**Background**

A toy brand that sells online wants a small robot puppy for children from three years. It should walk across a table or a hard floor by itself, sway its head, bark, light its eyes and respond when a child holds a hand in front of its nose. It's a cheap gift, posted in a light printed box. Most returns of such toys come from broken ears, stripped drives and battery covers that spring open in the post.

**Goals**

- Legs that visibly step, at 30 mm/s or more.
- A response to a hand up to 150 mm from the nose.
- Ears that a child can set by hand and that stay put.
- No damage when a child holds a leg or turns the head while the toy runs.
- An hour of play on one set of cells.

**Constraints**

- 100,000 a year, at a low unit cost.
- At most 170 mm long, 130 mm wide and 190 mm high, in any position.
- At most 300 g with cells.
- 4.5 V from ordinary household cells, about 2 W in the mean during play.
- EN 71-1 and EN IEC 62115. The cells can be reached only with a tool, and the fastener stays with the cover.
- A pull of 90 N for 10 s on an ear, the nose or the tail, in any direction and wherever a child can grip.
- 50 N pressed on the back, and 15 N sideways at the end of a leg.
- In a drop the cells strike their cover with 100 N; it stays shut.
- A jammed drive must not overheat.
- Dry indoor use.

---

The brief asks for several movements at a low price, and for a toy that outlives a three-year-old's grip. So I keep two lists: what moves in normal play, and what has to give way when a hand is stronger than the drive.

**One motor for the legs and the head**

Driven wheels hidden under the belly would be cheapest, but the legs wouldn't step. A motor in each hip would step well and cost four motors and their drivers. I choose one motor, one crank shaft and four rigid legs. Each paw holds a small wheel that rolls forward and locks backward, so rocking the legs shuffles the dog along.

Each front leg hangs on a crank pin with 2.5 mm of throw, and a slotted lever above it slides on a fixed pin 12 mm from the shaft. The leg rocks by asin(2.5/12) = 12° each way and also lifts. A 52.3 mm link from the front leg's hub, which circles with the crank pin, rocks the rear leg, which turns in a plain bore. The two sides stand half a turn apart, so diagonal pairs step in turn. I reckon on 36 mm a turn.

A 130-size motor runs at 9,000 rpm. Four stages, 10:24, 10:30, 10:30 and 10:36, give 77.8:1 and 116 rpm at the crank. That is 1.93 × 36 = 69 mm/s without slip, which leaves room for a smooth table. At 0.8 mN m and 65 % efficiency the crank gets 0.0008 × 77.8 × 0.65 = 0.040 N m. Lifting the whole 2.7 N of dog over the throw takes at most 7 mN m; with friction and the head I allow 15.

The wheels are 16 mm across with 28 teeth, and a loose pawl falls into the teeth by its weight. A tooth pitch is 1.8 mm, so a wheel can slip back that far before it locks, out of about 18 mm a step. I accept that, since a finer tooth would be harder to mould and to catch.

The head sways sideways about a fore-and-aft axis. A slider on the left crank's eccentric moves an arm of 12.4 mm, which gives atan(2.5/12.4) = 11.4° each way. No second motor is needed.

**Cells low, head light on wires**

Three cells in series give 4.5 V. AA cells would last longer, but three weigh about 69 g against 34.5 g for AAA, and side by side they take 43.5 mm instead of 32. An hour at 0.45 A needs 0.45 Ah, which I expect from alkaline AAA. They lie in the belly, with the motor above them, both behind the front legs to balance the head.

The main board goes in the head, next to the eye lamps, the infrared pair behind the nostrils and the speaker. Only four wires then pass the neck: two for supply and two for the motor. With the board in the torso, lamps, sensor and speaker would need six or seven. Plastic combs on the gearbox keep the wires off the links. A resettable fuse that holds 0.5 A and trips at 1 A sits on the positive contact, ahead of the slide switch, for the jammed motor. Weak cells may not trip it, so the main board also reads the motor's current across a 0.22 Ω resistor and switches the motor off when more than 0.5 A flows for 2 s; in normal play it takes 0.3.

**Where a hand wins**

A child who forces a leg could strip the gears, so the output gear drives the shaft through a ramp clutch. Its spring pushes with 13 N and it slips at 0.04 to 0.08 N m. At the upper end the last mesh sees 0.08/0.009 = 9 N. The shaft's collar and an E-clip take the spring's push, so it can't force the pressed-on cranks off.

The head has its own give. A 1 mm wire spring pinches a lug of the neck rocker and the slider's bar with 0.045 N m, three times what swaying takes. When the head is forced, one leg of the spring opens, and at 13° a foot of the rocker lands on the neck's edge. At 0.09 N m the wire carries 32 × 90/π = 920 MPa, or 980 with the coil's curvature, where 1 mm spring wire bears about 0.7 × 1,980 = 1,390.

The ear pull sizes the neck. Fore or aft, 90 N acts about 68 mm above the pivot and 34 mm to its side. The bearings of the rocker's shaft stand 28.8 mm apart, so each end takes 90 × 68/28.8 = 212 N upright and 106 N sideways, together about 240 N. The shaft is 9.4 mm at its ends and 9.8 mm at its root, with a 5.6 mm bore: 240 N × 15.8 mm over 83 mm³ is 46 MPa. Acetal bears about 65 for a short time, and it also runs well in the neck. The shaft's root is drawn as a sharp corner, which adds to the 46, so it needs a radius and a new sum.

A plain peg pressed into the head could work loose under repeated pulls. Each ear instead has a 13 mm tube that turns in the head's seam, with a flanged hub screwed to its inner end, so the head's wall lies between flange and shoulder. An O-ring gives the friction that holds the ear, and lugs on the hub stop it at both ends of its swing.

**Shells that open straight**

At 100,000 a year moulds pay for themselves, and nearly every plastic piece is injection moulded. Shells, legs and gearbox are ABS, for its finish and toughness; gears, levers, cranks and wheels are acetal, for low friction. The ears, their hubs and the battery door are acetal too, for its strength: it bears about 65 MPa for a short time, against 40 for ABS.

I split the torso down its middle. An upper and a lower half would cut through the hip openings or need side cores for them. With left and right halves the hip openings, the gearbox's sockets and the half bores for neck and tail all draw in the mould's own direction. The wall is 1.8 mm with a stepped seam, and four screws enter from the right. The head splits into face and back, so that eyes, board, speaker and the muzzle's screws go in from open sides.

The gears lie in their own screwed case, because their centre distances need one stiff piece on each side. Three of them run on 2 mm steel pins. One size of tapping screw, 2.2 × 6.5, serves 35 places; only the ears take a larger one.

The battery door hooks in at the rear and is screwed at the front. A nylon washer keeps the screw in the door.

**Assembly and service**

The gearbox is filled from its open side, closed, and the left crank pressed on. The left levers go onto its pins, then the left torso half over them. Turned over, the body takes tray, switch, rocker, tail and the right levers before the right half closes it. The collar drops over the neck, and the legs are closed round their wheels and screwed to the hips. The face is screwed to the rocker and plugged in. Last come the back of the head with the ears laid in it, the cells and the door. The owner opens only the door.

**Check against the brief**

- Speed, 30 mm/s: to be tested; 69 mm/s without slip.
- Hand at 150 mm: to be tested, also in daylight.
- Ears hold their place: to be tested, since the rubber ring grips acetal less than ABS.
- Forced leg or head: the clutch slips when a leg is held. At the ends of a leg's swing the crank is at a dead point, so a leg forced further there loads its lever and guide pin instead; what the 3.6 mm ABS pin bears is still to be worked out. The neck spring gives way when the head is tilted sideways. A head twisted about the upright axis loads the rocker's shaft directly. To be tested.
- An hour of play: to be tested.
- Size: met, at about 150 × 111 × 170 mm. With the head at its stop an ear reaches about 62 mm from the middle, so even the sweep to both sides, 124 mm, stays within 130.
- Mass, 300 g: I estimate 271 g without the wires; to be weighed.
- Supply: met at 4.5 V; 0.45 A gives 2.0 W. The fuse holds only 0.05 A more than that mean, so a hot room may trip it early. Its hold when hot must be read from the data sheet, and a larger fuse chosen if that's under 0.45 A. A larger one may not trip at a stalled motor's 1 A, which would leave that jam to the main board's limit.
- Tool-only access: met, as the door opens only once its sunk cross-head screw is undone. The washer's hold on the door's screw and the rest of both standards: to be tested.
- 90 N pull: to be tested. At the ear's tip an ABS flap of 1.6 mm would bear about 60 N of prying; in acetal that becomes 60 × 65/40 = 97 N, and the wall is 2 mm for more margin. A sideways pull at the root puts up to 37 MPa into the face's bosses, close to the 40 that ABS bears, so their braces must be thickened before moulds are cut. Fore and aft I estimate 130 N, and 210 N for the nose when it's pulled straight out. The nose in other directions and the tail are to be tested. A pull at the ear's tip, 51 mm from its axis, also twists the stops of its swing with 90 × 0.051 = 4.6 N m. Stop ribs 2.2 mm wide would hold about 4; at 2.8 mm they hold 4 × 2.8/2.2 = 5.1, a thin margin. The head's ABS round the ear takes the same prying, so the ears are to be pulled at the tip in the closed head.
- 50 N on the back: if one wheel takes it all, its axle sees 25 MPa, and a front leg's crank pin 50 × 22.7/25 = 45 MPa at its root, of acetal's 65. That corner is sharp too and needs rounding; the whole leg is to be tested.
- 15 N at a leg's end: 15 × 57 = 855 N mm, or 34 MPa at the crank pin's root; to be tested.
- 100 N on the door: an ABS door would bear about 110 N, too little between a child and loose cells. In acetal its shell, hook and screw seat all gain alike, to 110 × 65/40 = 179 N. Acetal is less tough at a sharp corner, and the torso's rim and the tray that hold the door are ABS, so it's to be tested in drops.
- Jammed drive: the fuse should trip at 1 A; to be tested with fresh and weak cells. A stalled motor draws about 1 A at 4.5 V but 1 × 3/4.5 = 0.67 A at 3 V, which may never trip it. The main board's limit of 0.5 A catches a stall down to 4.5 × 0.5/1 = 2.25 V, at the cost of a resistor and a controller input. Neither is in the model yet, which shows the board without its circuit. A held leg is harder to catch: the clutch can slip at 0.04 N m, where the motor draws its usual 0.3 A, so neither guard acts while the clutch takes 0.04 × 12.1 = 0.5 W. The controller needs another sign of a jam, and the clutch's heating must be worked out.
- Cost: not costed. The number of moulds is the price of so many shaped shells.

design.py (build123d, millimetres) builds the pieces and their assembly, and ends with product, the parts list, where each made piece names the folder of its shop programs. Its other words: bodies: what moves as one, the first standing still; joins: how the copies of a body hold; joints: a tree, each at 0 in the pose drawn; holds_by: the pair that keeps a setting, or hand, or load; flexible: thin and springy; stops: copies that meet at the end of a range; loops: pins that close a linkage; couples: gears, screws, belts and cables; followers: pushed along until they touch; rolls: how it runs on the floor; cables: drawn only; order: each copy with the way it comes from, and how far; show: about six seconds of the product at work; along: threaded on before the wire is fixed; yearly: how many are made in a year; spec: the ratings, loads, sizes and flows of such a product; turn: leaves its place by turning; drives: what moves each axis; balances: it walks, flies, swims or balances. Part 1 of 4:

FILE: design.py
"""Walking robot puppy. x points to the tail, y to the dog's right, z up; x = 0 on the crank shaft."""
import math
from bisect import bisect
from functools import cache
from itertools import accumulate

from build123d import *



LEFT, RIGHT = -1, 1
DRAFT, PIN_DRAFT, LEAD_IN = 1, 0.7, 0.3

# Tapping screws and their bosses
SCREW_D, SCREW_LENGTH, SCREW_HEAD_D, SCREW_HEAD_H = 2.2, 6.5, 4.2, 1.8
EAR_SCREW, EAR_PILOT_D, EAR_CLEAR_D, EAR_BOSS_D = (2.9, 9.5, 5.5, 2.4), 2.3, 3.1, 5.6
PILOT_D, CLEAR_D, WELL_D = 1.8, 2.4, 4.5
BOSS_D, WELL_TUBE_D, WELL_FLOOR, SPIGOT = 4.4, 6.4, 1.3, 1.2
RIB = 1.1
SHELL_WALL, LAND, LIP_PLAY, LIP_HEIGHT = 1.8, 0.75, 0.1, 1.2  # stepped seams

# Torso: rows of x, belly, back, half width
TORSO_ROWS = [(-18.5, 58, 58, 0), (-13, 42, 74, 18), (-2, 33.5, 83, 25.5), (12, 31.5, 83, 26), (28, 34, 79, 24.5),
              (44, 32, 79.5, 26), (58, 32.5, 80, 25.5), (69, 41.5, 75.5, 19), (77.5, 57, 57, 0)]
TORSO_FULLNESS = 2.2
TORSO_SCREWS = [(-11, 47), (14, 84), (48, 75.5), (66.5, 46)]
TORSO_TIES = {0: 212, 2: 90}  # bosses that are joined to the wall, and in which direction
NECK_X, NECK_D, NECK_ROOT, NECK_DRAFT, NECK_RIM = 3.5, 36.4, 69, 1.5, 7.5
COLLAR_Z, COLLAR_TILT, COLLAR_HEIGHT, COLLAR_D = 78, 9, 6, 42
PAD_D, PAD_Y, PAD_SLOPE = 21, 27, 20

# Hips
CRANK_Z = 57
REAR_HIP = (52, 52.5)
LEAN = 7  # of the front legs' guide, the neck slider and the head
CRANK_THROW, LEVER, LINK_LENGTH, ROCKER_ARM = 2.5, 12, 52.3, 12.4
CRANK_ANGLE = 15  # the left crank pin stands this far ahead of its top

# Legs: rows of z below the hip, front, back, inner face, outer face, seam
LEGS = {
    "front": dict(rows=[(-54.5, -2, -2, 36, 36, 36), (-51, -10, 7.5, 28.5, 44, 36), (-44, -11.5, 13, 25.5, 47.5, 36), (-35, -7, 11.5, 26, 46, 35.5),
                        (-26, -5.5, 10, 27.5, 43, 34), (-14, -9.5, 12, 28, 42, 32), (-3, -12.5, 12.5, 28, 42.5, 31.5), (7, -9, 8.5, 28.5, 39.5, 31.5),
                        (11, 0, 0, 31.5, 31.5, 31.5)],
                  fullness=(2.1, 2.7), wheel=(0, 36, -49), screw=(2, 35.5, -34.5)),
    "rear": dict(rows=[(-48, -2.5, -2.5, 34, 34, 34), (-45.5, -11, 7, 28, 42, 34), (-39, -14, 13, 24.5, 45.5, 34), (-31, -8.5, 11.5, 26, 44, 34),
                       (-22, -5, 10, 28, 42, 33), (-10, -11.5, 14, 28, 43, 32), (1, -14.5, 15.5, 28, 43.5, 31.5), (11, -10, 11.5, 28.5, 39.5, 31.5),
                       (15.5, 1, 1, 31.5, 31.5, 31.5)],
                 fullness=(2.4, 2.5), wheel=(-1.5, 34, -43.7), screw=(1.5, 34, -31))}
LEG_WALL, LEG_SEAT_Y, LEG_SEAT_D = 1.4, 27.4, 10
WHEEL_D, WHEEL_WIDTH, WHEEL_TEETH, WHEEL_TOOTH, WHEEL_SPOKES = 16, 5, 28, 0.6, 6
WHEEL_FLANK = (0.18, 0.36)  # root and tip of a tooth's flank, in parts of the pitch
AXLE_D, AXLE_LENGTH = 2.4, 10
PAWL_AT, PAWL_LENGTH, PAWL_SLANT = 35, 4.5, 40  # its tip lies so far behind the wheel's top; it stands steeper than the flank, so it pulls in
PAWL_WIDTH, PAWL_HUB_D, PAWL_PIN_D, PAWL_STOP, PAWL_LIFT = 4, 3.6, 1.8, 2.6, 27

# Tail: x, z and radius along its middle, from the root on the rump
TAIL_ROOT, TAIL_RISE = (70.5, 74), 40
TAIL_ROWS = [(0.7, 0.6, 6.9), (1.9, 1.6, 6.2), (3.6, 2.9, 5.5), (6.8, 4.8, 5.4), (12.5, 6.6, 4.7), (18.5, 8.4, 4), (23, 12.5, 3), (24.7, 16.3, 2.4)]
TAIL_WALL, TAIL_SCREW, TAIL_BEAD = 1.3, (6.8, 4.8), (15.4, 1.5)
TAIL_STEM_D, TAIL_PIN_D, TAIL_PIN_LENGTH, TAIL_PIN_DEPTH, TAIL_WAG = 6.6, 4, 11, 3.6, 9

# Head: x = 0 on its seam. The outline is y, z from the crown to the throat; a dome is depth, height of its apex, fullness at top, side and bottom
HEAD_OUTLINE = [(0, 78), (20.5, 74), (37.5, 59.5), (42.5, 38), (44, 13), (24, -2), (0, -2.5)]
FACE_DOME, BACK_DOME = (-38.5, 23, (2.4, 2.35, 2.9)), (43, 30, (2.4, 2, 2.5))
HEAD_SCREWS = [(18.5, 65), (36, 23)]
NECK_PIVOT = 36  # above the crank shaft
HEAD_PIVOT = (6, 3.5)  # x, z of the same point in the head
THROAT_WIDTH, THROAT_LENGTH = 41, 38.5
BRACE_TOPS, BRACE_REACH, BOSS_WEB = (41, 68), 42, 2
EYE_BROW = [(14, 40.5), (13.5, 51.5), (16.5, 59.5), (24.5, 61.5), (32, 56), (35.5, 46), (36, 34)]
EYE_LID = [(27.5, 32.5), (19.5, 35.5)]
EYE_DEPTH, EYE_BEVEL, EYE_WALL, EYE_RIM = 1, 2, 1.5, 1.8
EYE_SCREW, EYE_TAB_X, EYE_TAB, EYE_TAB_WIDTH = (6, 47), -26.3, 2, 9.6
EYE_STRUT_Y, EYE_SHELVES = 32.5, (39, 47)  # the rear shell backs each lens against a finger
PAW_PRINT = [(4.5, 30, 16.5), (0.5, 44.5, 8), (-7, 39.5, 7), (-11, 29, 8.5)]  # y, z, diameter
PAW_PRINT_DEPTH = 0.8

# Muzzle: its edge on the face, and the flat that carries the nose
MUZZLE_EDGE = [(0, 40), (11.5, 38), (18.5, 32), (24, 27), (31.5, 24), (36.5, 15), (30.5, 5.5), (16.5, 1.5), (0, 0)]
MUZZLE_FLAT = [(0, 9.6), (5.5, 9.6), (10.5, 8.2), (13.8, 4.2), (14, -0.5), (11.8, -4.2), (8.3, -7), (4.3, -8.9), (0, -9.6)]
MUZZLE_DRAW_IN, MUZZLE_SWELL = (0.45, 0.65, 0.4), (0.6, 0.6, 0.9)  # at top, side and bottom
MUZZLE_WALL, MUZZLE_RECESS = 1.5, 0.7
MUZZLE_SCREW, MUZZLE_SEAT_X = (18, 17), -37
SMILE = [(0, 8.5), (4, 7), (9, 7), (16, 9), (21.5, 13), (24.5, 18.5)]
SMILE_D, SMILE_DEPTH = 1.8, 0.4
DIMPLE = [(20.5, 19.2), (23.5, 18.6), (26.3, 16.4)]
NOSE_AT, NOSE_TILT, NOSE_HEIGHT = (-50, 28.5), 11, 4.8
NOSE_HEART = [(0, 6.4), (3.5, 8.4), (10, 7.6), (13.3, 2.6), (11.6, -2.6), (5.6, -6.9), (0, -8.7)]
NOSTRIL, NOSTRIL_D = (3.6, 1), 3.2
NOSE_SCREW, NOSE_BACK = (8.4, 1), 3

# Ears: z = 0 on the head, along the peg; x to the rear, y to the crown
EAR_ROOT, EAR_RISE = (30.4, 67.8), 45
EAR_OUTLINE = [(3, 9.5), (12.5, 1), (19.5, -13.5), (22, -30.5), (18, -46), (4, -51), (-12, -50), (-18.5, -38.5), (-17, -20.5), (-12, -5), (-5.5, 6.5)]
EAR_MIDDLE, EAR_STAND, EAR_FLARE, EAR_BEND = (1.5, -22), 3, 0.09, 50
EAR_CROWN, EAR_RIM, EAR_WALL = 5, 1.1, 2
EAR_SWING = {LEFT: 15, RIGHT: 1}  # set back by this much
EAR_RANGE = (-10, 40)
EAR_TUBE_D, EAR_TUBE_BORE, EAR_SHOULDER_D, EAR_PAD_D, EAR_FLANGE_D = 13, 10.2, 15.2, 15.6, 19
EAR_SEAT, EAR_FLANGE, EAR_KEY, EAR_DOG, EAR_RIBS = (-4, 0.2), (-6.7, -4.2), 1.5, 4, (-20, 0, 20)
EAR_LUG, EAR_LUG_WIDTH, EAR_LUG_TIP, EAR_STOP = 12.5, 7, 1.2, (6.8, 9.6)  # two lugs meet two ribs end-on and hold 5 N m
EAR_RING, EAR_GROOVE_D, EAR_GROOVE = 1.5, 15.4, 1.9  # friction ring, O-ring 13 x 1.5, squeezed 20 % across

# Drive; gears, pins, clutch and levers are greased. Heights count from the middle of the torso toward the left
MODULE, SHIFT, BACKLASH, CROWN_BACKLASH = 0.5, 0.3, 0.14, 0.1
MESH_SET = 0.08  # the pins stand this much closer than the pitch circles: under load the gears take up their play and part by as much
PINION_TEETH, CROWN_TEETH, WHEEL_GEAR_TEETH, OUTPUT_TEETH = 10, 24, 30, 36
GEAR_WIDTH, PINION_WIDTH, GEAR_HUB_D, GEAR_HUB, GEAR_PLAY = 2.2, 3.4, 3.8, 3.8, 0.2
GEAR_PIN_D, GEAR_PIN_LENGTH, GEAR_BORE = 2, 20, 2.1  # ISO 2338 pins
CROWN_RING, CROWN_LEVELS = (5.8, 6.8), (-1.6, 2.2, 3.25, 4.45, 8)  # pinion's end, tooth tips, roots, back, hub
CROWN_THRUST = 0.03  # the mesh presses the crown's hub on its boss, so its end play lies on the other side
SECOND_LEVEL, THIRD_LEVEL, OUTPUT_LEVEL, OUTPUT_WEB = -1, -4, -7, (-5.5, -4.5)
THIRD_ANGLE, MOTOR_Z = 65, 62.5
MOTOR_D, MOTOR_FLATS, MOTOR_LENGTH, MOTOR_NOSE, MOTOR_TAIL, MOTOR_SHAFT = 20, 15, 25, (6, 1.6), (10, 2), (2, 9.5)  # 130-size motor
MOTOR_SETBACK, MOTOR_PINION, PINION_HUB, MOTOR_TAG, PINION_BORE = 14.6, 3, 4, 6.8, 1.95
CLUTCH_D, CLUTCH_FACE, CLUTCH_LENGTH, CLUTCH_RAMP, CLUTCH_CREST, CLUTCH_FLANK = 6.6, -2.2, 2.2, 0.6, 0.7, 35
SPRING_D, SPRING_WIRE, SPRING_COILS, SPRING_FREE = 6.6, 0.7, 3, 8.8
SHAFT_HEX, SHAFT_LENGTH, SHAFT_PRESS, SHAFT_JOURNAL_D, SHAFT_COLLAR_D = 4, 25, 0.04, 4.7, 6.4
CLIP_GROOVE_D, CLIP_D, CLIP_THICKNESS, CLIP_LEVEL = 3.2, 7, 0.6, 5.5  # DIN 6799
SLEEVE_D, SLEEVE_END, SLEEVE_PLAY, ECCENTRIC_D, CRANK_PIN_D, CRANK_PIN_END = 8, 6.2, 0.12, 11, 6, 24
GEARBOX_HALF, GEARBOX_WALL, GEAR_ROOM = 11.3, 1.1, 0.45
GEARBOX_SCREWS = [(-7.5, 68), (34.6, 56.6), (34.6, 68.4)]
GEARBOX_STUB, GUIDE_D, GUIDE_SLOT, UPPER_GUIDE, LINK_REST = (43, 69.5), 3.6, 4.1, 25, 41
PLAY = 0.25
SLIDER_Y, FORK_Y, LINK_Y, ARM_Y = (11.6, 13.2), (13.5, 15.7), (16, 17.6), (17.9, 19.9)
HUB_D, STUB_SQUARE, STUB_END, POST_D = 9, 5.4, 32.5, 3
PILOT_PIN_D, PILOT_PIN = 5.7, (18.9, 22.5)  # it holds a rear coupler in line until the torso's bore takes it
FORK_BAR, YOKE_BAR, LINK_WIDTH, LINK_RIB, SLIDER_BAR_D = 2.6, 3, 4, (1.4, 2), 2.2
ROCKER_PLATE, ROCKER_SHAFT_D, ROCKER_BORE, ROCKER_ENDS, ROCKER_BEARING = (-4.7, -2.2), 9.4, 5.6, (-16.6, 14.9), 2.7
ROCKER_REACH, ROCKER_SPREAD, ROCKER_ROWS, ROCKER_RIB, ROCKER_LUG = -11, 8, (13.5, 25), 2.2, (8.2, 10.6)
NECK_STOP, STOP_FOOT, STOP_FOOT_LENGTH = 13, (9, 17.5), 8  # forced this far, the rocker sets a foot on the neck's edge
# The neck spring's legs pinch the rocker's lug and the slider's bar with 0.045 N m; swaying takes 0.015. Forced from one end
# of the sway onto the stop at the other, one leg gives by 25 degrees: 0.09 N m, 7 N on the slider, 900 MPa in the wire
NECK_WIRE, NECK_COIL_R, NECK_COILS, NECK_COIL_PITCH, NECK_PRELOAD = 1, 5.7, 2, 1.05, 25
NECK_LEG, NECK_LEG_GAP, NECK_LEG_GRIP, NECK_LEG_SLANT, NECK_KNEE_R = 14.5, 2.3, 0.1, 35, 2
COMB_AT, COMB_TOOTH, COMB_LENGTH = {"motor": (LINK_REST, 59), "neck": (14, 67.5)}, 1.1, 3  # they hold the wires off the links

# Battery bay for three AAA cells (IEC LR03)
CELL_D, CELL_LENGTH, CELL_NUB, CELL_PITCH, CELL_Z = 10.3, 44.3, (3.7, 1.2), 10.7, 46
TRAY_X, TRAY_HALF, TRAY_RIM, TRAY_TOP, TRAY_WALL, TRAY_END, TRAY_APRON = (10.5, 61.5), 17.4, 43.4, 52.5, 1.2, 1.5, 4.2
TRAY_RIBS, TRAY_LEDGE, LEDGE_X, LEDGE_THICKNESS, CELL_FLOOR = (20, 42), 1.2, (3, 57), 1.3, 40.6
DOOR_X, DOOR_HALF, DOOR_GAP, DOOR_SWING_ROOM, HOOK_HALF = (2.5, 64), 17.3, 0.2, 0.5, 5
DOOR_SCREW, DOOR_BOSS_D, DOOR_WASHER = (7.4, 0, 34.2), 5, (4.6, 0.4)  # the washer keeps the screw in the door
STRIP, STRIP_RADIUS, CONTACT_Z, CONTACT_WIDTH, CONTACT_HEIGHT = 0.2, 0.8, 39.6, 7, 10.3
CONTACT_WING, CONTACT_WING_Z, CONTACT_BARB, CONTACT_SLOT, CONTACT_LIP = 0.9, (4.8, 12.7), 0.2, 0.45, 1
TONGUE_WIDTH, TONGUE_ROOT, TONGUE_GAP, TONGUE_LEAN, TONGUE_CREST, TONGUE_TIP = 3.6, 1.2, 0.4, 16, 50, 0.8
TONGUE_SET = 10  # a free tongue leans this much further: 1 to 2 N on cells of 43.5 to 44.5 mm
CELL_STOP, CELL_STOP_HALF = 2.4, 5  # pads that stand off the end walls beside the positive tongues
LUG_WIDTH, LUG_BEND, LUG_LENGTH, SOLDER_EYE = 2.4, 135, 2.4, 1
FUSE_AT, FUSE_SIZE, FUSE_PITCH, FUSE_LEAD, FUSE_SLEEVE = (8.8, 42), (7.9, 3.1), 5.1, 0.5, (1.6, 6)  # radial PTC
SWITCH_AT, SWITCH_SIZE, SWITCH_KNOB, SWITCH_TRAVEL = (-2.4, 36.6), (6.7, 12.7, 6.4), (2.9, 3.9, 3), 2.2  # SS12D10 slide switch
SWITCH_PITCH, SWITCH_TAG = 4.7, 2.6
DISH_X, DISH_HALF, DISH_FLOOR = (-7, 0.8), 8, 1.1  # room for a fingertip round the knob, which stands 2 mm out of its floor

# Electronics in the head
BOARD_AT, BOARD_SIZE, BOARD_THICKNESS, BOARD_CORNER = (-15, 47), (54, 28), 1.2, 4
BOARD_HOLES, EYE_LAMP = [(0, 10), (0, -10)], (22, 0)
SOCKETS = {"Body": (4, (-12, -9.5)), "Nose": (3, (9.5, -9.5)), "Speaker": (2, (19.5, -9.5))}  # JST PH: ways, place on the board
SOCKET_PITCH, SOCKET_DEPTH, SOCKET_HEIGHT, PLUG_HEIGHT, PLUG_GRIP = 2, 4.5, 6, 8, 0.02
LEAD_PITCH, LEAD_HOLE, WIRE_D = 2.54, 0.8, 1
SENSOR_SIZE, SENSOR_CORNER, SENSOR_THICKNESS = (23, 12), 3, 1
NOSE_LEADS = [("VCC", "red", (3.6, -4.5)), ("IR_LED", "orange", (0, -4.5)), ("IR_IN", "green", (-3.6, -4.5))]  # by the plug's ways: net, wire, sensor's pad
LAMP_FLANGE = (3.8, 1)
SENSOR_WINDOW = (27, 9)
SPEAKER_D, SPEAKER_RIM, SPEAKER_MAGNET, SPEAKER_AT, SPEAKER_TAG = 27, 2.2, (14, 5), (36, 30), (3, -10.5)
CLAMP_SPAN, CLAMP_WIDTH, CLAMP_THICKNESS = 37, 7, 1.6
FOAM_D, FOAM, FOAM_FITTED = 10, 2, 1.35


def sin(degrees):
    return math.sin(math.radians(degrees))


def cos(degrees):
    return math.cos(math.radians(degrees))


def tan(degrees):
    return math.tan(math.radians(degrees))


def spline(rows, knots=None, closed=False):
    """A smooth function through rows of numbers, one row at each knot."""
    count, width = len(rows), range(len(rows[0]))
    knots = knots or list(range(count + closed))
    steps = [b - a for a, b in zip(knots, knots[1:])]
    bend = [[0.0 for _ in width] for _ in rows]
    for _ in range(40):
        for i in range(count) if closed else range(1, count - 1):
            a, b, j = steps[i - 1], steps[i], (i + 1) % count
            bend[i] = [(6 * ((rows[j][k] - rows[i][k]) / b - (rows[i][k] - rows[i - 1][k]) / a) - a * bend[i - 1][k] - b * bend[j][k]) / (2 * (a + b)) for k in width]

    def at(t):
        i = min(max(bisect(knots, t) - 1, 0), len(steps) - 1)
        u, j = (t - knots[i]) / steps[i], (i + 1) % count
        return [(1 - u) * rows[i][k] + u * rows[j][k] + steps[i] ** 2 / 6 * (((1 - u) ** 3 - 1 + u) * bend[i][k] + (u ** 3 - u) * bend[j][k]) for k in width]
    return at


def along(points, count, closed=False):
    """count points on the spline through the given ones."""
    curve = spline(points, closed=closed)
    return [curve(k * (len(points) / count if closed else (len(points) - 1) / (count - 1))) for k in range(count)]


def symmetric(half):
    return [*half, *((-u, v) for u, v in half[-2:0:-1])]


def both_sides(spots):
    return [(side * u, v) for u, v in spots for side in (LEFT, RIGHT)]


def grown(outline, by):
    """A closed outline, moved outward."""
    turn = math.copysign(1, sum(a[0] * b[1] - a[1] * b[0] for a, b in zip(outline, [*outline[1:], outline[0]])))
    out = []
    for a, b, c in zip([outline[-1], *outline], outline, [*outline[1:], outline[0]]):
        p, q = (Vector(n[1] - m[1], m[0] - n[0]).normalized() * turn for m, n in ((a, b), (b, c)))
        out.append(tuple(Vector(*b) + (p + q) * (by / (1 + p.dot(q))))[:2])
    return out


def round_about(top_side_bottom, angle):
    top, side, bottom = top_side_bottom
    return (top + bottom) / 4 + side / 2 + (top - bottom) / 2 * cos(angle) + ((top + bottom) / 4 - side / 2) * cos(2 * angle)


def skin(rings, count=0, ruled=False):
    """A smooth solid through rings of points; the first and the last are flat. With count, the loft takes so many rings at even steps."""
    if count:
        run = [0, *accumulate(sum((p - q).length for p, q in zip(a, b)) for a, b in zip(rings, rings[1:]))]
        curve = spline([[c for p in ring for c in p] for ring in rings], run)
        rings = [[Vector(*row[k:k + 3]) for k in range(0, len(row), 3)] for row in (curve(run[-1] * i / (count - 1)) for i in range(count))]
    return Solid.make_loft([Wire([Edge.make_spline(ring, periodic=True, parameters=list(range(len(ring) + 1)))]) for ring in rings], ruled)


def inset(rings, wall):
    """The rings, moved inward by a wall's thickness."""
    normals = [[(rings[min(i + 1, len(rings) - 1)][j] - rings[max(i - 1, 0)][j]).cross(ring[(j + 1) % len(ring)] - ring[j - 1]).normalized()
                for j in range(len(ring))] for i, ring in enumerate(rings)]
    waist = len(rings) // 2
    way = -math.copysign(wall, normals[waist][0].dot(rings[waist][0] - middle(rings[waist])))
    return [[p + n * way for p, n in zip(*pair)] for pair in zip(rings, normals)]


def middle(ring):
    return sum(ring, Vector()) / len(ring)


def flattened(ring, normal):
    centre, normal = middle(ring), Vector(normal).normalized()
    return [p - normal * (p - centre).dot(normal) for p in ring]


def spindle(rows, fullness, wall, count, around):
    """Rings of a closed body along X. A row is x, y0, y1, z0, z1 and the height of its widest line; fullness above and below it: 2 is an ellipse."""
    knots = [row[0] for row in rows]
    shape = spline([((y0 + y1) / 2, mid, ((y1 - y0) / 2) ** 2, (z1 - mid) ** 2, (mid - z0) ** 2) for _, y0, y1, z0, z1, mid in rows], knots)
    rings = []
    for i in range(count):
        x = knots[0] + (knots[-1] - knots[0]) * (1 - cos(1.5 + 177 * i / (count - 1))) / 2
        y, mid, *squares = shape(x)
        wide, above, below = (math.sqrt(max(s, 0.1)) for s in squares)
        ring = []
        for angle in (360 * k / around - 90 for k in range(around)):
            n, high = (fullness[0], above) if sin(angle) > 0 else (fullness[1], below)
            r = (abs(cos(angle)) ** n + abs(sin(angle)) ** n) ** (-1 / n)
            ring.append(Vector(x, y + wide * r * cos(angle), mid + high * r * sin(angle)))
        rings.append(ring)
    if wall:
        rings = inset(rings, wall)
        for end, near in ((0, 1), (-1, -2)):
            rings[end] = flattened([middle(rings[end]) + (p - middle(rings[near])) * 0.3 for p in rings[near]], (1, 0, 0))
    return rings


def rod(root, tip, d, draft=DRAFT):
    """A round post or core pin, d across at its tip and wider toward its root."""
    way = Vector(tip) - Vector(root)
    plane = Plane(Vector(root), z_dir=way)
    return Solid.make_cone(d / 2 + way.length * tan(draft), d / 2, way.length, plane) if draft else Solid.make_cylinder(d / 2, way.length, plane)


def turned(profile):
    """A solid of revolution about z from its outline in r and z."""
    outline = Wire.make_polygon([(r, 0, z) for r, z in ((0, profile[0][1]), *profile, (0, profile[-1][1]))])
    return Solid.revolve(Face(outline), 360, Axis.Z)


def peg(root, tip, d, draft=DRAFT):
    """A rod with a lead-in at its tip."""
    way = Vector(tip) - Vector(root)
    return turned([(d / 2 + way.length * tan(draft), 0), (d / 2, way.length - LEAD_IN), (d / 2 - LEAD_IN, way.length)]).moved(Plane(Vector(root), z_dir=way).location)


def hole(mouth, floor, d, draft=DRAFT, lead_in=LEAD_IN):
    """A cored hole, d across at its floor, with a lead-in at its mouth."""
    way = Vector(floor) - Vector(mouth)
    r = d / 2 + way.length * tan(draft)
    return turned([(r + lead_in + 0.1, -0.1), (r, lead_in), (d / 2, way.length)]).moved(Plane(Vector(mouth), z_dir=way).location)


def slab(plane, outline, root, tip, draft=DRAFT):
    """A rib or pocket square to the plane, with this outline at its tip and wider toward its root."""
    ends = ((grown(outline, abs(tip - root) * tan(draft)), root), (outline, tip))
    return Solid.make_loft([Wire.make_polygon([plane.from_local_coords((u, v, w)) for u, v in shape]) for shape, w in ends], ruled=True)


def oblong(u0, u1, v0, v1):
    return [(u0, v0), (u1, v0), (u1, v1), (u0, v1)]


def block(x0, x1, y0, y1, z0, z1):
    return Solid.make_box(abs(x1 - x0), abs(y1 - y0), abs(z1 - z0), Plane((min(x0, x1), min(y0, y1), min(z0, z1))))


def only(shape):
    """The main solid of a boolean's result."""
    return max(shape.solids(), key=lambda solid: solid.volume)


def within(body, features):
    """What lies inside the body of each rib and boss."""
    return [solid for feature in features for solid in feature.intersect(body).solids()]


def on_skin(body, start, way):
    """Where a line from start first meets a body's skin."""
    hits = [point for face in body.faces() for point, _ in face.find_intersection_points(Axis(start, way))]
    return min((p for p in hits if (p - Vector(start)).dot(Vector(way)) > 0), key=lambda p: (p - Vector(start)).length)


def boss(seam, way, reach):
    """A screw boss that stands on a wall up to reach away; its tip passes the seam and locates the other half."""
    return peg(seam + way * reach, seam - way * SPIGOT, BOSS_D, PIN_DRAFT)


def pilot(mouth, way, depth=SCREW_LENGTH - WELL_FLOOR + 0.7):
    return hole(mouth, mouth + way * depth, PILOT_D - 2 * depth * tan(PIN_DRAFT), PIN_DRAFT, 0.2)


def screw_seat(seam, way):
    return seam - way * (SPIGOT + WELL_FLOOR)


def well_tube(seam, way, reach):
    return rod(seam - way * reach, seam, WELL_TUBE_D)


def well(seam, way, reach):
    """The well of a screw that points along way, its hole, and the seat for the boss."""
    return [rod(seam - way * reach, screw_seat(seam, way), WELL_D), rod(seam - way * (SPIGOT + WELL_FLOOR + 0.1), seam, CLEAR_D, 0),
            rod(seam + way * 0.1, seam - way * SPIGOT, BOSS_D + 0.2, 0)]


def spline_face(plane, outline):
    return Face(Wire([Edge.make_spline([plane.from_local_coords(p) for p in outline], periodic=True, parameters=list(range(len(outline) + 1)))]))


def gear_face(teeth, shift, backlash=0.0):
    """An involute gear's section, 20 degrees, with a tooth on the x axis."""
    pitch = MODULE * teeth / 2
    base, root, tip = pitch * cos(20), pitch - MODULE * (1.25 - shift), pitch + MODULE * min(1 + shift, 1.2)
    involute = lambda r: math.tan(a := math.acos(min(base / r, 1))) - a
    half = lambda r: math.degrees((MODULE * (math.pi / 2 + 2 * shift * tan(20)) - backlash) / (2 * pitch) + involute(pitch) - involute(r))
    at = lambda r, angle: Vector(r * cos(angle), r * sin(angle))
    low, edges = max(base, root), []
    for k in range(teeth):
        turn = 360 * k / teeth
        rising, falling = ([at(r, turn + way * half(r)) for r in (low, (low + tip) / 2, tip)] for way in (-1, 1))
        gap = [falling[0], at(root, turn + half(low) + 0.2), at(root, turn + 360 / teeth - half(low) - 0.2), at(low, turn + 360 / teeth - half(low))]
        gap = gap if low > root else [gap[0], gap[-1]]
        edges += [Edge.make_three_point_arc(*rising), Edge.make_line(rising[2], falling[2]), Edge.make_three_point_arc(*falling[::-1]),
                  *(Edge.make_line(a, b) for a, b in zip(gap, gap[1:]))]
    return Face(Wire(edges))


def gear(teeth, shift, z0, z1, backlash=0.0):
    return Solid.extrude(gear_face(teeth, shift, backlash).moved(Pos(0, 0, z0)), (0, 0, z1 - z0))


X, Y, Z = Vector(1, 0, 0), Vector(0, 1, 0), Vector(0, 0, 1)
SIDE_VIEW = {side: Plane((0, 0, 0), x_dir=(-side, 0, 0), z_dir=(0, side, 0)) for side in (LEFT, RIGHT)}


def across(side, outline, root, tip, draft=DRAFT):
    """A rib or pocket drawn in x and z that runs across the dog, from root to tip on that side."""
    return slab(Plane.XZ, outline, -side * root, -side * tip, draft)


def post(side, at, root, tip, d, draft=DRAFT, form=rod):
    return form((at[0], side * root, at[1]), (at[0], side * tip, at[1]), d, draft)


# ---------------------------------------------------------------- outer forms

@cache
def torso_rings(wall=0.0):
    rows = [(x, z0, z1, -half, half, 0) for x, z0, z1, half in TORSO_ROWS]
    return [[Vector(p.X, p.Z, p.Y) for p in ring] for ring in spindle(rows, (TORSO_FULLNESS,) * 2, wall, 26, 24)]


@cache
def torso_form(wall=0.0):
    return skin(torso_rings(wall))


NECK_TOP, NECK_EDGE = CRANK_Z + NECK_PIVOT + 12, NECK_RIM + 0.4


def neck_radius(z, wall=0.0):
    return NECK_D / 2 - wall - (z - COLLAR_Z) * tan(NECK_DRAFT)


def neck_form(wall=0.0):
    return rod((NECK_X, 0, NECK_ROOT - wall), (NECK_X, 0, NECK_TOP), 2 * neck_radius(NECK_TOP, wall), NECK_DRAFT).rotate(Axis((NECK_X, 0, 0), Z), -90)


@cache
def leg_form(kind, wall=0.0):
    """A right leg, with its hip on the y axis."""
    rings = [[Vector(p.Y, p.Z, p.X) for p in ring] for ring in spindle(LEGS[kind]["rows"], LEGS[kind]["fullness"], wall, 30, 20)]
    return skin([flattened(rings[2], Z), *rings[3:-3], flattened(rings[-3], Z)] if wall else rings)


def leg_seam(kind):
    """Points along a right leg's seam, seen from the front."""
    rows = LEGS[kind]["rows"]
    seam = spline([row[5:] for row in rows], [row[0] for row in rows])
    return [Vector(-60, seam(min(max(z, rows[0][0]), rows[-1][0]))[0], z) for z in range(-90, 51, 5)]


def beside_seam(kind, way):
    """All that lies outside (way = 1) or inside (-1) of that seam."""
    line = leg_seam(kind)
    corners = [line[-1], line[-1] + Y * way * 60, line[0] + Y * way * 60, line[0]]
    return Solid.extrude(Face(Wire([Edge.make_spline(line), *(Edge.make_line(a, b) for a, b in zip(corners, corners[1:]))])), X * 120)


@cache
def head_outline(wall, count):
    return grown(along(symmetric(HEAD_OUTLINE), 144, closed=True), -wall)[::144 // count]


@cache
def head_form(dome, wall=0.0):
    """The front or the back of the head, from the seam to the apex."""
    depth, apex, fullness = dome
    depth -= math.copysign(wall, depth)
    rings = []
    for rise in (sin(88 * i / 23) for i in range(24)):
        ring = []
        for k, (y, z) in enumerate(head_outline(wall, 36)):
            n = round_about(fullness, 10 * k)
            size = (1 - rise ** n) ** (1 / n) * (1 - 0.012 * rise)
            ring.append(Vector(depth * rise, y * size, apex + (z - apex) * size))
        rings.append(ring[18:] + ring[:18])
    return skin(rings, 20)


def on_face(y, z, wall=0.0):
    """The point of the face, or of a layer under it, at y and z."""
    depth, apex, fullness = FACE_DOME
    edge = [(math.atan2(abs(u), v - apex), math.hypot(u, v - apex)) for u, v in head_outline(wall, 144)[:73]]
    angle = math.atan2(abs(y), z - apex)
    k = min(bisect(edge, (angle, math.inf)) - 1, 71)
    part = (angle - edge[k][0]) / (edge[k + 1][0] - edge[k][0])
    size, n = math.hypot(y, z - apex) / (edge[k][1] + part * (edge[k + 1][1] - edge[k][1])), round_about(fullness, 2.5 * (k + part))
    rise = 1
    for _ in range(5):
        rise = (1 - (size / (1 - 0.012 * rise)) ** n) ** (1 / n)
    return Vector((depth + wall) * rise, y, z)


NOSE_PLANE = Plane((NOSE_AT[0], 0, NOSE_AT[1]), x_dir=(0, -1, 0), z_dir=(-cos(NOSE_TILT), 0, sin(NOSE_TILT)))


@cache
def muzzle_form(wall=0.0):
    """From inside the head out to the flat under the nose."""
    edge = grown(along(symmetric(MUZZLE_EDGE), 32, closed=True), -wall)
    flat = [NOSE_PLANE.from_local_coords((-u, v, -wall)) for u, v in grown(along(symmetric(MUZZLE_FLAT), 32, closed=True), -0.6 * wall)]
    rings = []
    for t in (i / 9 for i in range(10)):
        ring = []
        for k, ((y, z), front) in enumerate(zip(edge, flat)):
            inward = 3 * t * t * (1 - t) * round_about(MUZZLE_DRAW_IN, 360 * k / 32) + t ** 3 + 0.04 * t * (1 - t) ** 2
            forward = 0.95 * t * (1 - t) ** 2 + 3 * t * t * (1 - t) * round_about(MUZZLE_SWELL, 360 * k / 32) + t ** 3
            point = on_face(y + (front.Y - y) * inward, z + (front.Z - z) * inward, wall)
            ring.append(point + Vector(forward * (front.X - on_face(front.Y, front.Z, wall).X), 0, 0))
        rings.append(ring)
    root = [[Vector(p.X + (-8 - p.X) * part, y, z) for p, (y, z) in zip(rings[0], grown(edge, 0.3 * part))] for part in (1, 0.7, 0.4, 0.15)]
    return skin([ring[16:] + ring[:16] for ring in root + rings], 22)


def nose_form(size=1.0, height=NOSE_HEIGHT):
    half = along(NOSE_HEART, 13)
    wires = []
    for rise in (sin(87 * i / 9) for i in range(10)):
        scale_by = size * (1 - rise ** 2.4) ** (1 / 2.4)
        lobes = [[Vector(side * u * scale_by, 0.5 + (v - 0.5) * scale_by, height * rise) for u, v in half[::side]] for side in (RIGHT, LEFT)]
        wires.append(Wire([Edge.make_spline(lobe, parameters=list(range(13))) for lobe in lobes]))
    return Solid.make_loft(wires)


EAR_SLOPE = Vector(EAR_MIDDLE[0] / EAR_BEND, EAR_FLARE + EAR_MIDDLE[1] / EAR_BEND, 1)


def ear_level(x, y):
    """The height of an ear's widest line: it bends round the head."""
    return EAR_STAND - EAR_FLARE * y - (x * x + y * y) / (2 * EAR_BEND)


def ear_ring(inward, size, lift):
    """The ear's outline, moved inward, shrunk about its middle and lifted off its widest line."""
    spots = [(EAR_MIDDLE[0] + (x - EAR_MIDDLE[0]) * size, EAR_MIDDLE[1] + (y - EAR_MIDDLE[1]) * size) for x, y in grown(along(EAR_OUTLINE, 33, closed=True), -inward)]
    return [Vector(x, y, ear_level(x, y) + lift * (1 + (lift < 0) * (y / EAR_BEND) ** 2)) for x, y in spots]


@cache
def ear_form():
    """A left ear: a cushion that is hollow toward the head, lofted from its inside round the rim to its outside."""
    sizes = (0.998, 0.988, 0.968, 0.94, 0.9, 0.85, 0.78, 0.7, 0.6, 0.49, 0.38, 0.27, 0.16, 0.05)
    cushion = lambda inward, high: [ear_ring(inward, size, high * (1 - size ** 3) ** (1 / 3)) for size in sizes]
    rim = [ear_ring(EAR_WALL / 2 * (1 + cos(a)), 1, -EAR_RIM * sin(a)) for a in range(0, 181, 30)]
    rings = [*cushion(EAR_WALL, EAR_CROWN - 1.1 * EAR_WALL)[::-1], *rim, *cushion(0, EAR_CROWN)]
    return skin([flattened(rings[0], EAR_SLOPE), *rings[1:-1], flattened(rings[-1], EAR_SLOPE)])


@cache
def ear_room():
    """All that lies under the middle of a left ear's wall."""
    sizes = (1, 0.99, 0.965, 0.92, 0.86, 0.78, 0.68, 0.56, 0.42, 0.26, 0.1)
    wall = [ear_ring(EAR_WALL / 2, size, (EAR_CROWN - 0.55 * EAR_WALL) * (1 - size ** 3) ** (1 / 3)) for size in sizes]
    skirt = [[Vector(p.X, p.Y, p.Z + (-28 - p.Z) * part) for p in wall[0]] for part in (1, 0.7, 0.4, 0.15)]
    return skin([*skirt, *wall[:-1], flattened(wall[-1], EAR_SLOPE)], 37)


@cache
def tail_form(wall=0.0):
    """The tail, from its root on the rump; with a wall, the room in it."""
    path = spline(TAIL_ROWS)
    stations = [0.9 + 0.29 * i for i in range(18)] if wall else [i / 3 for i in range(22)]
    rings = []
    for t in stations:
        (x, z, r), ahead, behind = path(t), path(t + 0.01), path(t - 0.01)
        way = Vector(ahead[0] - behind[0], 0, ahead[1] - behind[1]).normalized() if t else Vector(cos(TAIL_RISE), 0, sin(TAIL_RISE))
        rings.append((Vector(x, 0, z), way, r - wall))
    if not wall:
        centre, way, r = rings[-1]
        rings += [(centre + way * (r * sin(a)), way, r * cos(a)) for a in (22, 44, 64, 82)]
    return skin([[centre + Vector(-way.Z * sin(a), -cos(a), way.X * sin(a)) * r for a in range(0, 360, 30)] for centre, way, r in rings], 20 if wall else 32)


def collar_form():
    rings = [(COLLAR_D - 2, -0.5), (COLLAR_D - 0.5, -0.45), (COLLAR_D, -0.3), (COLLAR_D - 0.4, 0), (COLLAR_D - 1.2, 0.28), (COLLAR_D - 2, 0.44), (COLLAR_D - 3.2, 0.5)]
    return skin([[Vector(NECK_X + d / 2 * cos(a), d / 2 * sin(a), COLLAR_Z + part * COLLAR_HEIGHT + d / 2 * cos(a) * tan(COLLAR_TILT))
                  for a in range(0, 360, 20)] for d, part in rings])



def about_y(x, z, degrees):
    return Pos(x, 0, z) * Rot(0, degrees, 0)


def spot(place, x=0, y=0, z=0):
    return (place * Pos(x, y, z)).position


def crossing(a, reach_a, b, reach_b):
    """The upper of the two points at these distances from a and b."""
    gap = (b - a).length
    ahead, way = (reach_a ** 2 - reach_b ** 2 + gap ** 2) / (2 * gap), (b - a) / gap
    return a + way * ahead + Vector(-way.Z, 0, way.X) * math.sqrt(reach_a ** 2 - ahead ** 2)


def leaning(a, b):
    """By how much the line from a to b leans toward the tail."""
    return math.degrees(math.atan2(b.X - a.X, b.Z - a.Z))


SHOULDER = about_y(0, CRANK_Z, LEAN)
GUIDE_PIN, UPPER_PIN = spot(SHOULDER, z=LEVER), spot(SHOULDER, z=UPPER_GUIDE)
REAR_AXIS = Vector(REAR_HIP[0], 0, REAR_HIP[1])
CRANK_PIN = {side: spot(SHOULDER * Rot(0, -CRANK_ANGLE, 0), z=-side * CRANK_THROW) for side in (LEFT, RIGHT)}
REAR_POST = {side: crossing(CRANK_PIN[side], LINK_LENGTH, REAR_AXIS, LEVER) for side in (LEFT, RIGHT)}
HIP = {**{("front", side): about_y(pin.X, pin.Z, leaning(pin, GUIDE_PIN)) for side, pin in CRANK_PIN.items()},
       **{("rear", side): about_y(*REAR_HIP, leaning(REAR_AXIS, post)) for side, post in REAR_POST.items()}}
WHEEL_CENTRE = {(kind, side): spot(hip, LEGS[kind]["wheel"][0], side * LEGS[kind]["wheel"][1], LEGS[kind]["wheel"][2]) for (kind, side), hip in HIP.items()}
SLIDER_LIFT = CRANK_THROW * cos(CRANK_ANGLE)
HEAD_ROLL = math.degrees(math.atan(SLIDER_LIFT / ROCKER_ARM))
NECK = SHOULDER * Pos(0, 0, NECK_PIVOT)
ROCKER = NECK * Rot(-HEAD_ROLL, 0, 0)
HEAD = ROCKER * Pos(-HEAD_PIVOT[0], 0, -HEAD_PIVOT[1])
EAR_PEG = {side: Pos(0, side * EAR_ROOT[0], EAR_ROOT[1]) * Rot(side * (EAR_RISE - 90), 0, 0) for side in (LEFT, RIGHT)}
EAR = {side: HEAD * root * Rot(0, 0, -side * EAR_SWING[side]) for side, root in EAR_PEG.items()}
RUMP = Pos(TAIL_ROOT[0], 0, TAIL_ROOT[1])
TAIL_PIVOT = Rot(0, -TAIL_RISE, 0) * Pos(-TAIL_PIN_DEPTH, 0, 0)
TAIL = RUMP * TAIL_PIVOT * Rot(0, 0, -TAIL_WAG) * TAIL_PIVOT.inverse()

PITCH = Rot(0, 90 - leaning(WHEEL_CENTRE["front", RIGHT], min((WHEEL_CENTRE["rear", side] for side in (LEFT, RIGHT)), key=lambda c: c.Z)), 0)
STANCE = Pos(0, 0, WHEEL_D / 2 - spot(PITCH, *WHEEL_CENTRE["front", RIGHT]).Z) * PITCH


# ---------------------------------------------------------------- torso

SKIN_DEPTH = 0.4  # ribs and bosses end this far under a shell's skin
HIP_AXES = [(0, CRANK_Z), REAR_HIP]
FRONT_OPENING_D = HUB_D + 2 * CRANK_THROW + 1.2


def hip_pads(wall=0.0):
    return [post(RIGHT, at, 15, PAD_Y - 0.85 * wall, PAD_D - 1.6 * wall, PAD_SLOPE) for at in HIP_AXES]


@cache
def torso_half(wall=0.0):
    """The right half of torso, neck and hip pads as one solid."""
    with BuildPart() as half:
        add(torso_form(wall))
        add(neck_form(wall))
        add(hip_pads(wall))
        add(block(-40, 100, -1 if wall else 0, -40, 0, 120), mode=Mode.SUBTRACT)
    return half.part.solid()


def handed(shape, side):
    """A right-hand shape, or its mirror image for the left."""
    return shape if side == RIGHT else shape.mirror(Plane.XZ)


def torso_seam(depth):
    """The torso's section on its seam, depth under the skin."""
    rings = torso_rings()
    outline = grown([(p.X, p.Z) for p in [ring[6] for ring in rings[1:-1]] + [middle(rings[-1])] + [ring[18] for ring in rings[-2:0:-1]] + [middle(rings[0])]], -depth)
    neck = [(NECK_X + way * neck_radius(z, depth), 0, z) for way, z in ((-1, NECK_ROOT - depth), (1, NECK_ROOT - depth), (1, NECK_TOP - depth), (-1, NECK_TOP - depth))]
    trunk = Face(Wire([Edge.make_spline([(x, 0, z) for x, z in outline], periodic=True)]))
    return Solid.extrude(trunk, Y).fuse(Solid.extrude(Face(Wire.make_polygon(neck)), Y)).clean().faces().sort_by(Axis.Y)[0]


def seam_step(section, outer, inner, way):
    """The band between two depths under the skin, drawn out along way."""
    return Solid.extrude(section(outer), way).cut(Solid.extrude(section(inner), way))


def half_bore(place, x0, x1, d, way):
    """A bore along x that lies on a seam; it opens straight toward the other half, which lies along way."""
    with BuildPart() as notch:
        with BuildSketch(Plane((x0, 0, 0), x_dir=way, z_dir=X)):
            Circle(d / 2)
            Rectangle(d, d, align=(Align.MIN, Align.CENTER))
        extrude(amount=x1 - x0)
    return notch.part.solid().moved(place)


def torso_notches(side):
    """The openings on the torso's seam, and the dish round the switch."""
    x, z = SWITCH_AT
    wide, long = SWITCH_KNOB[0] / 2 + 0.3, (SWITCH_KNOB[1] + SWITCH_TRAVEL) / 2 + 0.3
    tail_hole = 2 * (TAIL_STEM_D / 2 / cos(TAIL_WAG) + TAIL_PIN_DEPTH * tan(TAIL_WAG))
    return [across(side, oblong(*DOOR_X, 20, TRAY_RIM + 1), -LIP_HEIGHT - 1, DOOR_HALF), across(side, oblong(-30, 30, NECK_EDGE, 20), -LIP_HEIGHT - 1, 20).moved(NECK),
            half_bore(RUMP * TAIL_PIVOT, 0.8, 7, tail_hole, Y * -side), block(x - wide, x + wide, -long, long, 28, z),
            across(side, oblong(*DISH_X, 28, z - DISH_FLOOR), -LIP_HEIGHT - 1, DISH_HALF)]


def torso_screw_seams():
    return [Vector(x, 0, z) for x, z in TORSO_SCREWS]


def neck_bearings(side):
    """Pads on the inside of the neck for the ends of the rocker's shaft."""
    ends = [(end - math.copysign(ROCKER_BEARING, end), end + math.copysign(4, end)) for end in ROCKER_ENDS]
    return [across(side, oblong(*sorted(x), -ROCKER_SHAFT_D / 2 - 1.6, NECK_RIM - 0.3), 14, 0).moved(NECK) for x in ends]


def tray_seats(side):
    """The ledge that the tray lies on, ribs that reach over it, and stops at its ends."""
    low, reach = TRAY_RIM - LEDGE_THICKNESS, TRAY_HALF - TRAY_LEDGE
    outlines = [oblong(*LEDGE_X, low, TRAY_RIM), *(oblong(x - RIB / 2, x + RIB / 2, low + 0.3, TRAY_TOP + 2.5) for x in TRAY_RIBS),
                oblong(TRAY_X[0] - 1.5, TRAY_X[0] - 0.1, low + 0.3, TRAY_RIM + 4.5), oblong(TRAY_X[1] + 0.1, TRAY_X[1] + 1.5, TRAY_RIM + 2, TRAY_RIM + 6.5)]
    return [across(side, outline, 28, reach) for outline in outlines]

def torso_shell(side):
    room = torso_half(SHELL_WALL)
    inside = handed(torso_half(SKIN_DEPTH), side)
    guide, upper, switch_x, switch_z = (GUIDE_PIN.X, GUIDE_PIN.Z), (UPPER_PIN.X, UPPER_PIN.Z), *SWITCH_AT
    # a socket is its place, its mouth, and its play at the floor
    sockets = [(guide, LINK_Y[0], 0), (GEARBOX_STUB, GEARBOX_HALF, -0.1), *[(upper, SLIDER_Y[1] + 0.2, 0.2)] * (side == LEFT)]
    wide, long, high = SWITCH_SIZE
    to_wall = lambda at: on_skin(room, (at[0], 1, at[1]), Y).Y
    tail, cheek = Plane(RUMP * TAIL_PIVOT * Rot(90, 0, 0)), TAIL_STEM_D / 2 + 0.7
    with BuildPart() as shell:
        add(handed(torso_half().cut(room).solid(), side))
        if side == LEFT:
            add(seam_step(torso_seam, LAND + LIP_PLAY, SHELL_WALL - 0.05, Y * LIP_HEIGHT))
        add(within(inside, [across(side, oblong(DISH_X[0], DOOR_X[0] + 1, 28, switch_z), 14, 0)]))
        add(torso_notches(side), mode=Mode.SUBTRACT)
        # hip bearings: the front coupler circles in a wide opening, the rear one turns in a bore
        add([post(side, HIP_AXES[0], PAD_Y - 0.5, LINK_Y[1] + 0.3, FRONT_OPENING_D + 2 * RIB), post(side, HIP_AXES[1], PAD_Y - 0.5, ARM_Y[1] + 0.2, HUB_D + 3.2)])
        add([post(side, HIP_AXES[0], LINK_Y[1], PAD_Y + 0.1, FRONT_OPENING_D),
             hole((REAR_HIP[0], side * (ARM_Y[1] + 0.2), REAR_HIP[1]), (REAR_HIP[0], side * (PAD_Y + 0.1), REAR_HIP[1]), HUB_D + PLAY, lead_in=0.6)],
            mode=Mode.SUBTRACT)
        # sockets for the gearbox, ribs for the tray, the switch and the tail, and the neck's bearings
        ribs = [post(side, at, 28, mouth, GUIDE_D + 2.3) for at, mouth, _ in sockets]
        ribs += [slab(Plane(SHOULDER * Plane.XZ.location), oblong(-1.7, 1.7, FRONT_OPENING_D / 2 + 0.6, LEVER), -side * 28, -side * (LINK_Y[1] + 0.8))]
        ribs += [*tray_seats(side), *neck_bearings(side)]
        ribs += [across(side, oblong(x - RIB / 2, x + RIB / 2, switch_z - 0.5, switch_z + top), 28, long / 2 - reach)
                 for x, top, reach in ((switch_x, high + 1.4, 1), *((switch_x + way * (wide + RIB) / 2, 1.8, 2.5) for way in (-1, 1)))]
        ribs += [slab(tail, oblong(-3.2, 6, way * cheek, way * (cheek + RIB)), -side * 28, 0) for way in (-1, 1)]
        if side == LEFT:
            ribs += [boss(seam, -Y, 28) for seam in torso_screw_seams()]
            ribs += [slab(Plane(torso_screw_seams()[k], x_dir=(cos(angle), 0, sin(angle)), z_dir=-Y), oblong(0, 6, -1.8, 1.8), 28, 0)
                     for k, angle in TORSO_TIES.items()]
        else:
            ribs += [well_tube(seam, -Y, 28) for seam in torso_screw_seams()]
        add(within(inside, ribs))
        holes = [post(side, at, mouth, to_wall(at) - 0.6, GUIDE_D + play, form=hole) for at, mouth, play in sockets]
        holes += [block(*TRAY_X, 0, side * TRAY_HALF, TRAY_RIM, TRAY_TOP), block(DOOR_X[0], TRAY_X[0], 0, side * TRAY_HALF, TRAY_RIM, TRAY_RIM + TRAY_WALL),
                  block(switch_x - wide / 2, switch_x + wide / 2, -long / 2, long / 2, switch_z, switch_z + high),
                  half_bore(NECK, -25, 25, ROCKER_SHAFT_D + PLAY, Y * -side).intersect(
                      across(side, oblong(ROCKER_ENDS[0] - 0.12, ROCKER_ENDS[1] + 0.12, -6, 6), -LIP_HEIGHT - 1, 5).moved(NECK)).solid(),
                  half_bore(RUMP * TAIL_PIVOT * Rot(0, 90, 0), -TAIL_PIN_LENGTH / 2 - 0.2, TAIL_PIN_LENGTH / 2 + 0.2, TAIL_PIN_D + PLAY, Y * -side)]
        for seam in torso_screw_seams():
            holes += [pilot(seam + Y * SPIGOT, -Y, min(to_wall((seam.X, seam.Z)), 15))] if side == LEFT else well(seam, -Y, 28)
        add(holes, mode=Mode.SUBTRACT)
        if side == RIGHT:
            add(seam_step(torso_seam, LAND, SHELL_WALL + 0.1, Y * (LIP_HEIGHT + LIP_PLAY)), mode=Mode.SUBTRACT)
    return only(shell.part)


def make_left_torso():
    return torso_shell(LEFT)


def make_right_torso():
    return torso_shell(RIGHT)


def make_collar():
    with BuildPart() as collar:
        add(collar_form())
        add(neck_form(-0.1), mode=Mode.SUBTRACT)
        add(torso_form(), mode=Mode.SUBTRACT)
    return only(collar.part)


# ---------------------------------------------------------------- battery bay

CELL_X = (sum(TRAY_X) - CELL_LENGTH) / 2
TRAY_BOSS_END = DOOR_SCREW[2] + WELL_FLOOR + DOOR_WASHER[1]
END_WALL = {end: Pos(x, 0, CONTACT_Z) * Rot(0, 0, turn) * Pos(TRAY_END, 0, 0) for end, x, turn in zip(("front", "rear"), TRAY_X, (0, 180))}
CONTACT_Y = {1: -CELL_PITCH, 2: CELL_PITCH / 2}  # by the number of cells that it meets
FUSE_Y = CONTACT_Y[1] + FUSE_PITCH / 2


def contact_half(cells):
    return ((cells - 1) * CELL_PITCH + CONTACT_WIDTH) / 2


def tongue_places(cells):
    return [(k - (cells - 1) / 2) * CELL_PITCH for k in range(cells)]


def contact_slots():
    """T-slots in the end walls that narrow from the roof and are closed toward the door, with windows for the tongues and a notch for the lug."""
    top, low, tight, slots = TRAY_TOP - CONTACT_Z + 0.1, CONTACT_WING_Z[0], STRIP - 0.02, []
    wedge = [(0, low), (tight, low), (tight, low + 4), (CONTACT_SLOT, top), (0, top)]
    for cells, y in CONTACT_Y.items():
        half = contact_half(cells)
        cuts = [slab(Plane.XY, oblong(0, CELL_STOP + 0.2, -half - 0.1, half + 0.1), top, -1, PIN_DRAFT),
                slab(Plane.XZ, wedge, -half - CONTACT_WING - 0.05, half + CONTACT_WING + 0.05, 0)]
        cuts += [block(0, 3.2, at - TONGUE_WIDTH / 2 - 0.3, at + TONGUE_WIDTH / 2 + 0.3, top - TRAY_WALL - 0.1, top) for at in tongue_places(cells)]
        cuts += [block(-TRAY_END - 0.1, 0.1, -LUG_WIDTH / 2 - 0.4, LUG_WIDTH / 2 + 0.4, CONTACT_HEIGHT - 0.3, top)] * (cells == 1)
        slots += [cut.moved(place * Pos(0, y, 0)) for place in END_WALL.values() for cut in cuts]
    return slots


def cell_bay():
    end, side = TRAY_END + CONTACT_SLOT + CONTACT_LIP, TRAY_HALF - TRAY_WALL - 0.15
    return slab(Plane.XY, oblong(TRAY_X[0] + end, TRAY_X[1] - end, -side, side), TRAY_RIM - TRAY_APRON - 1, TRAY_TOP - TRAY_WALL, PIN_DRAFT)


def cell_stops():
    """In a fall these pads take the cells' shoulders, as the slots' lips take their flat ends, before a tongue is bent too far."""
    stops = []
    for k in (-1, 0, 1):
        edges = (side * (CELL_STOP_HALF + TRAY_WALL * (side == k)) for side in (LEFT, RIGHT))
        pad = slab(Plane.XY, oblong(0, CELL_STOP, *edges), TRAY_TOP - TRAY_WALL, TRAY_RIM, PIN_DRAFT)
        stops.append(pad.moved(END_WALL["front" if k else "rear"] * Pos(0, k * CELL_PITCH, -CONTACT_Z)))
    return stops


def fuse_pocket(wall=0.0):
    """The room for the fuse, which stands in the tray's deck; with a wall, the box round it."""
    (x, z), (d, thick) = FUSE_AT, FUSE_SIZE
    outline = oblong(x - thick / 2 - 0.1 - wall, x + thick / 2 + 0.1 + wall, FUSE_Y - d / 2 - 0.1 - wall, FUSE_Y + d / 2 + 0.1 + 2 * wall)
    return slab(Plane.XY, outline, TRAY_RIM + (0.5 if wall else TRAY_WALL + 0.1), z - d / 2 - wall)


def make_battery_tray():
    x0, x1 = TRAY_X
    front, screw_x, low = DOOR_X[0] + DOOR_GAP, DOOR_SCREW[0], TRAY_RIM - TRAY_APRON
    apron = TRAY_HALF - TRAY_LEDGE - 0.4
    with BuildPart() as tray:
        with BuildSketch(Plane.XY.offset(TRAY_RIM)):
            with Locations(((x0 + x1) / 2, 0)):
                Rectangle(x1 - x0, 2 * TRAY_HALF)
        extrude(amount=TRAY_TOP - TRAY_RIM, taper=DRAFT)
        # the deck closes the door's opening ahead of the cells and lies on the torso's ledges
        add(block(front, x0 + 0.5, -TRAY_HALF, TRAY_HALF, TRAY_RIM, TRAY_RIM + TRAY_WALL))
        # aprons for the contacts and a skirt under the deck, which end just over the door
        hanging = [slab(Plane.XY, oblong(a, b, -apron, apron), TRAY_RIM, bottom, PIN_DRAFT)
                   for a, b, bottom in ((x0 + 0.1, x0 + 3.5, low), (x1 - 3.5, x1 - 0.1, low), (front + 0.15, front + 1.1, 32))]
        add(within(torso_form(SHELL_WALL + 0.1).moved(Pos(0, 0, DOOR_SWING_ROOM)), hanging))
        # the boss for the door's screw, on a web between skirt and apron
        add([peg((screw_x, 0, TRAY_RIM), (screw_x, 0, TRAY_BOSS_END), DOOR_BOSS_D), slab(Plane.XY, oblong(front + 0.6, x0 + 0.6, -1.5, 1.5), TRAY_RIM, low + 0.3),
             fuse_pocket(RIB)])
        add([cell_bay(), fuse_pocket(), pilot(Vector(screw_x, 0, TRAY_BOSS_END), Z, TRAY_RIM - TRAY_BOSS_END)], mode=Mode.SUBTRACT)
        add(cell_stops())
        add(contact_slots(), mode=Mode.SUBTRACT)
        # ribs between the cells
        with BuildSketch(Plane.XY.offset(TRAY_TOP - TRAY_WALL)):
            with Locations(*(((x0 + x1) / 2, side * CELL_PITCH / 2) for side in (LEFT, RIGHT))):
                Rectangle(CELL_LENGTH - 6, RIB)
        extrude(amount=-2.8)
    return only(tray.part)


def belly(x, y):
    """The height of the belly's inside."""
    return on_skin(torso_form(SHELL_WALL), (x, y, 55), -Z).Z


def door_outline():
    return oblong(DOOR_X[0] + DOOR_GAP, DOOR_X[1] - DOOR_GAP, DOOR_GAP - DOOR_HALF, DOOR_HALF - DOOR_GAP)


def make_battery_door():
    screw, end = Vector(DOOR_SCREW), DOOR_X[1] - DOOR_GAP
    hook = [(x, belly(x, HOOK_HALF) + lift) for x, lift in ((end - 4, -1), (end, -1), (end, 0.1), (end + 2, 0.1), (end + 2, 1.2), (end, 1.7), (end - 4, 1))]
    with BuildPart() as door:
        add(torso_form())
        add(slab(Plane.XY, door_outline(), 25, TRAY_RIM, 0), mode=Mode.INTERSECT)
        add(torso_form(SHELL_WALL), mode=Mode.SUBTRACT)
        # ribs that hold the cells up, feet that stand under the torso's ledges, the screw's seat and the hook
        rows, edge = (CELL_X + 6, CELL_X + CELL_LENGTH - 8), DOOR_HALF - DOOR_GAP - 0.15
        ribs = [slab(Plane.XY, oblong(x - RIB / 2, x + RIB / 2, -13, 13), 28, CELL_FLOOR) for x in rows]
        ribs += [slab(Plane.XY, oblong(x - 4, x + 4, side * (edge - 1), side * edge), 34, TRAY_RIM - LEDGE_THICKNESS - 0.1) for x in rows for side in (LEFT, RIGHT)]
        add(within(torso_form(SKIN_DEPTH), [*ribs, rod(screw - Z * 6, screw + Z * (WELL_FLOOR + DOOR_WASHER[1]), WELL_TUBE_D)]))
        add(slab(Plane.XZ, hook, -HOOK_HALF, HOOK_HALF, 0))
        add([rod(screw - Z * 6, screw, WELL_D), rod(screw - Z, screw + Z * 2, CLEAR_D, 0),
             rod(screw + Z * WELL_FLOOR, screw + Z * 2, DOOR_WASHER[0] + 0.2, 0)], mode=Mode.SUBTRACT)
    return only(door.part)


BEND_R = STRIP_RADIUS + STRIP / 2
TONGUE_LENGTH = (CELL_X - TRAY_X[0] - TRAY_END - STRIP - 2 * BEND_R * (1 - cos(TONGUE_LEAN))) / sin(TONGUE_LEAN)
TONGUE_RUNS = [(0.2, -TONGUE_LEAN), (TONGUE_LENGTH, TONGUE_CREST), (TONGUE_TIP, 0)]  # straight, then bend
LUG_RUNS = [(0.2, LUG_BEND), (LUG_LENGTH, 0)]
LUG_TIP = Vector(STRIP / 2 - BEND_R * (1 - cos(LUG_BEND)) - LUG_LENGTH * sin(LUG_BEND), 0, CONTACT_HEIGHT + BEND_R * sin(LUG_BEND) + LUG_LENGTH * cos(LUG_BEND))


def unrolled(runs):
    return sum(straight + math.radians(abs(bend)) * BEND_R for straight, bend in runs)


def contact_outline(cells):
    """Half of the plate in y and z, from its lower edge round the barbed wing to its top."""
    half, (low, top) = contact_half(cells), CONTACT_WING_Z
    wing = half + CONTACT_WING
    barbs = [at for z in (low + 1.5, low + 4.5) for at in ((wing, z), (wing + CONTACT_BARB, z + 1.2), (wing, z + 1.3))]
    return [(half - 1.5, 0), (half, 1.5), (half, low), (wing - 0.3, low), (wing, low + 0.5), *barbs, (wing, top)]


def tongue_window(y):
    half = TONGUE_WIDTH / 2 + TONGUE_GAP
    return oblong(y - half, y + half, TONGUE_ROOT, TONGUE_ROOT + unrolled(TONGUE_RUNS) + TONGUE_GAP)
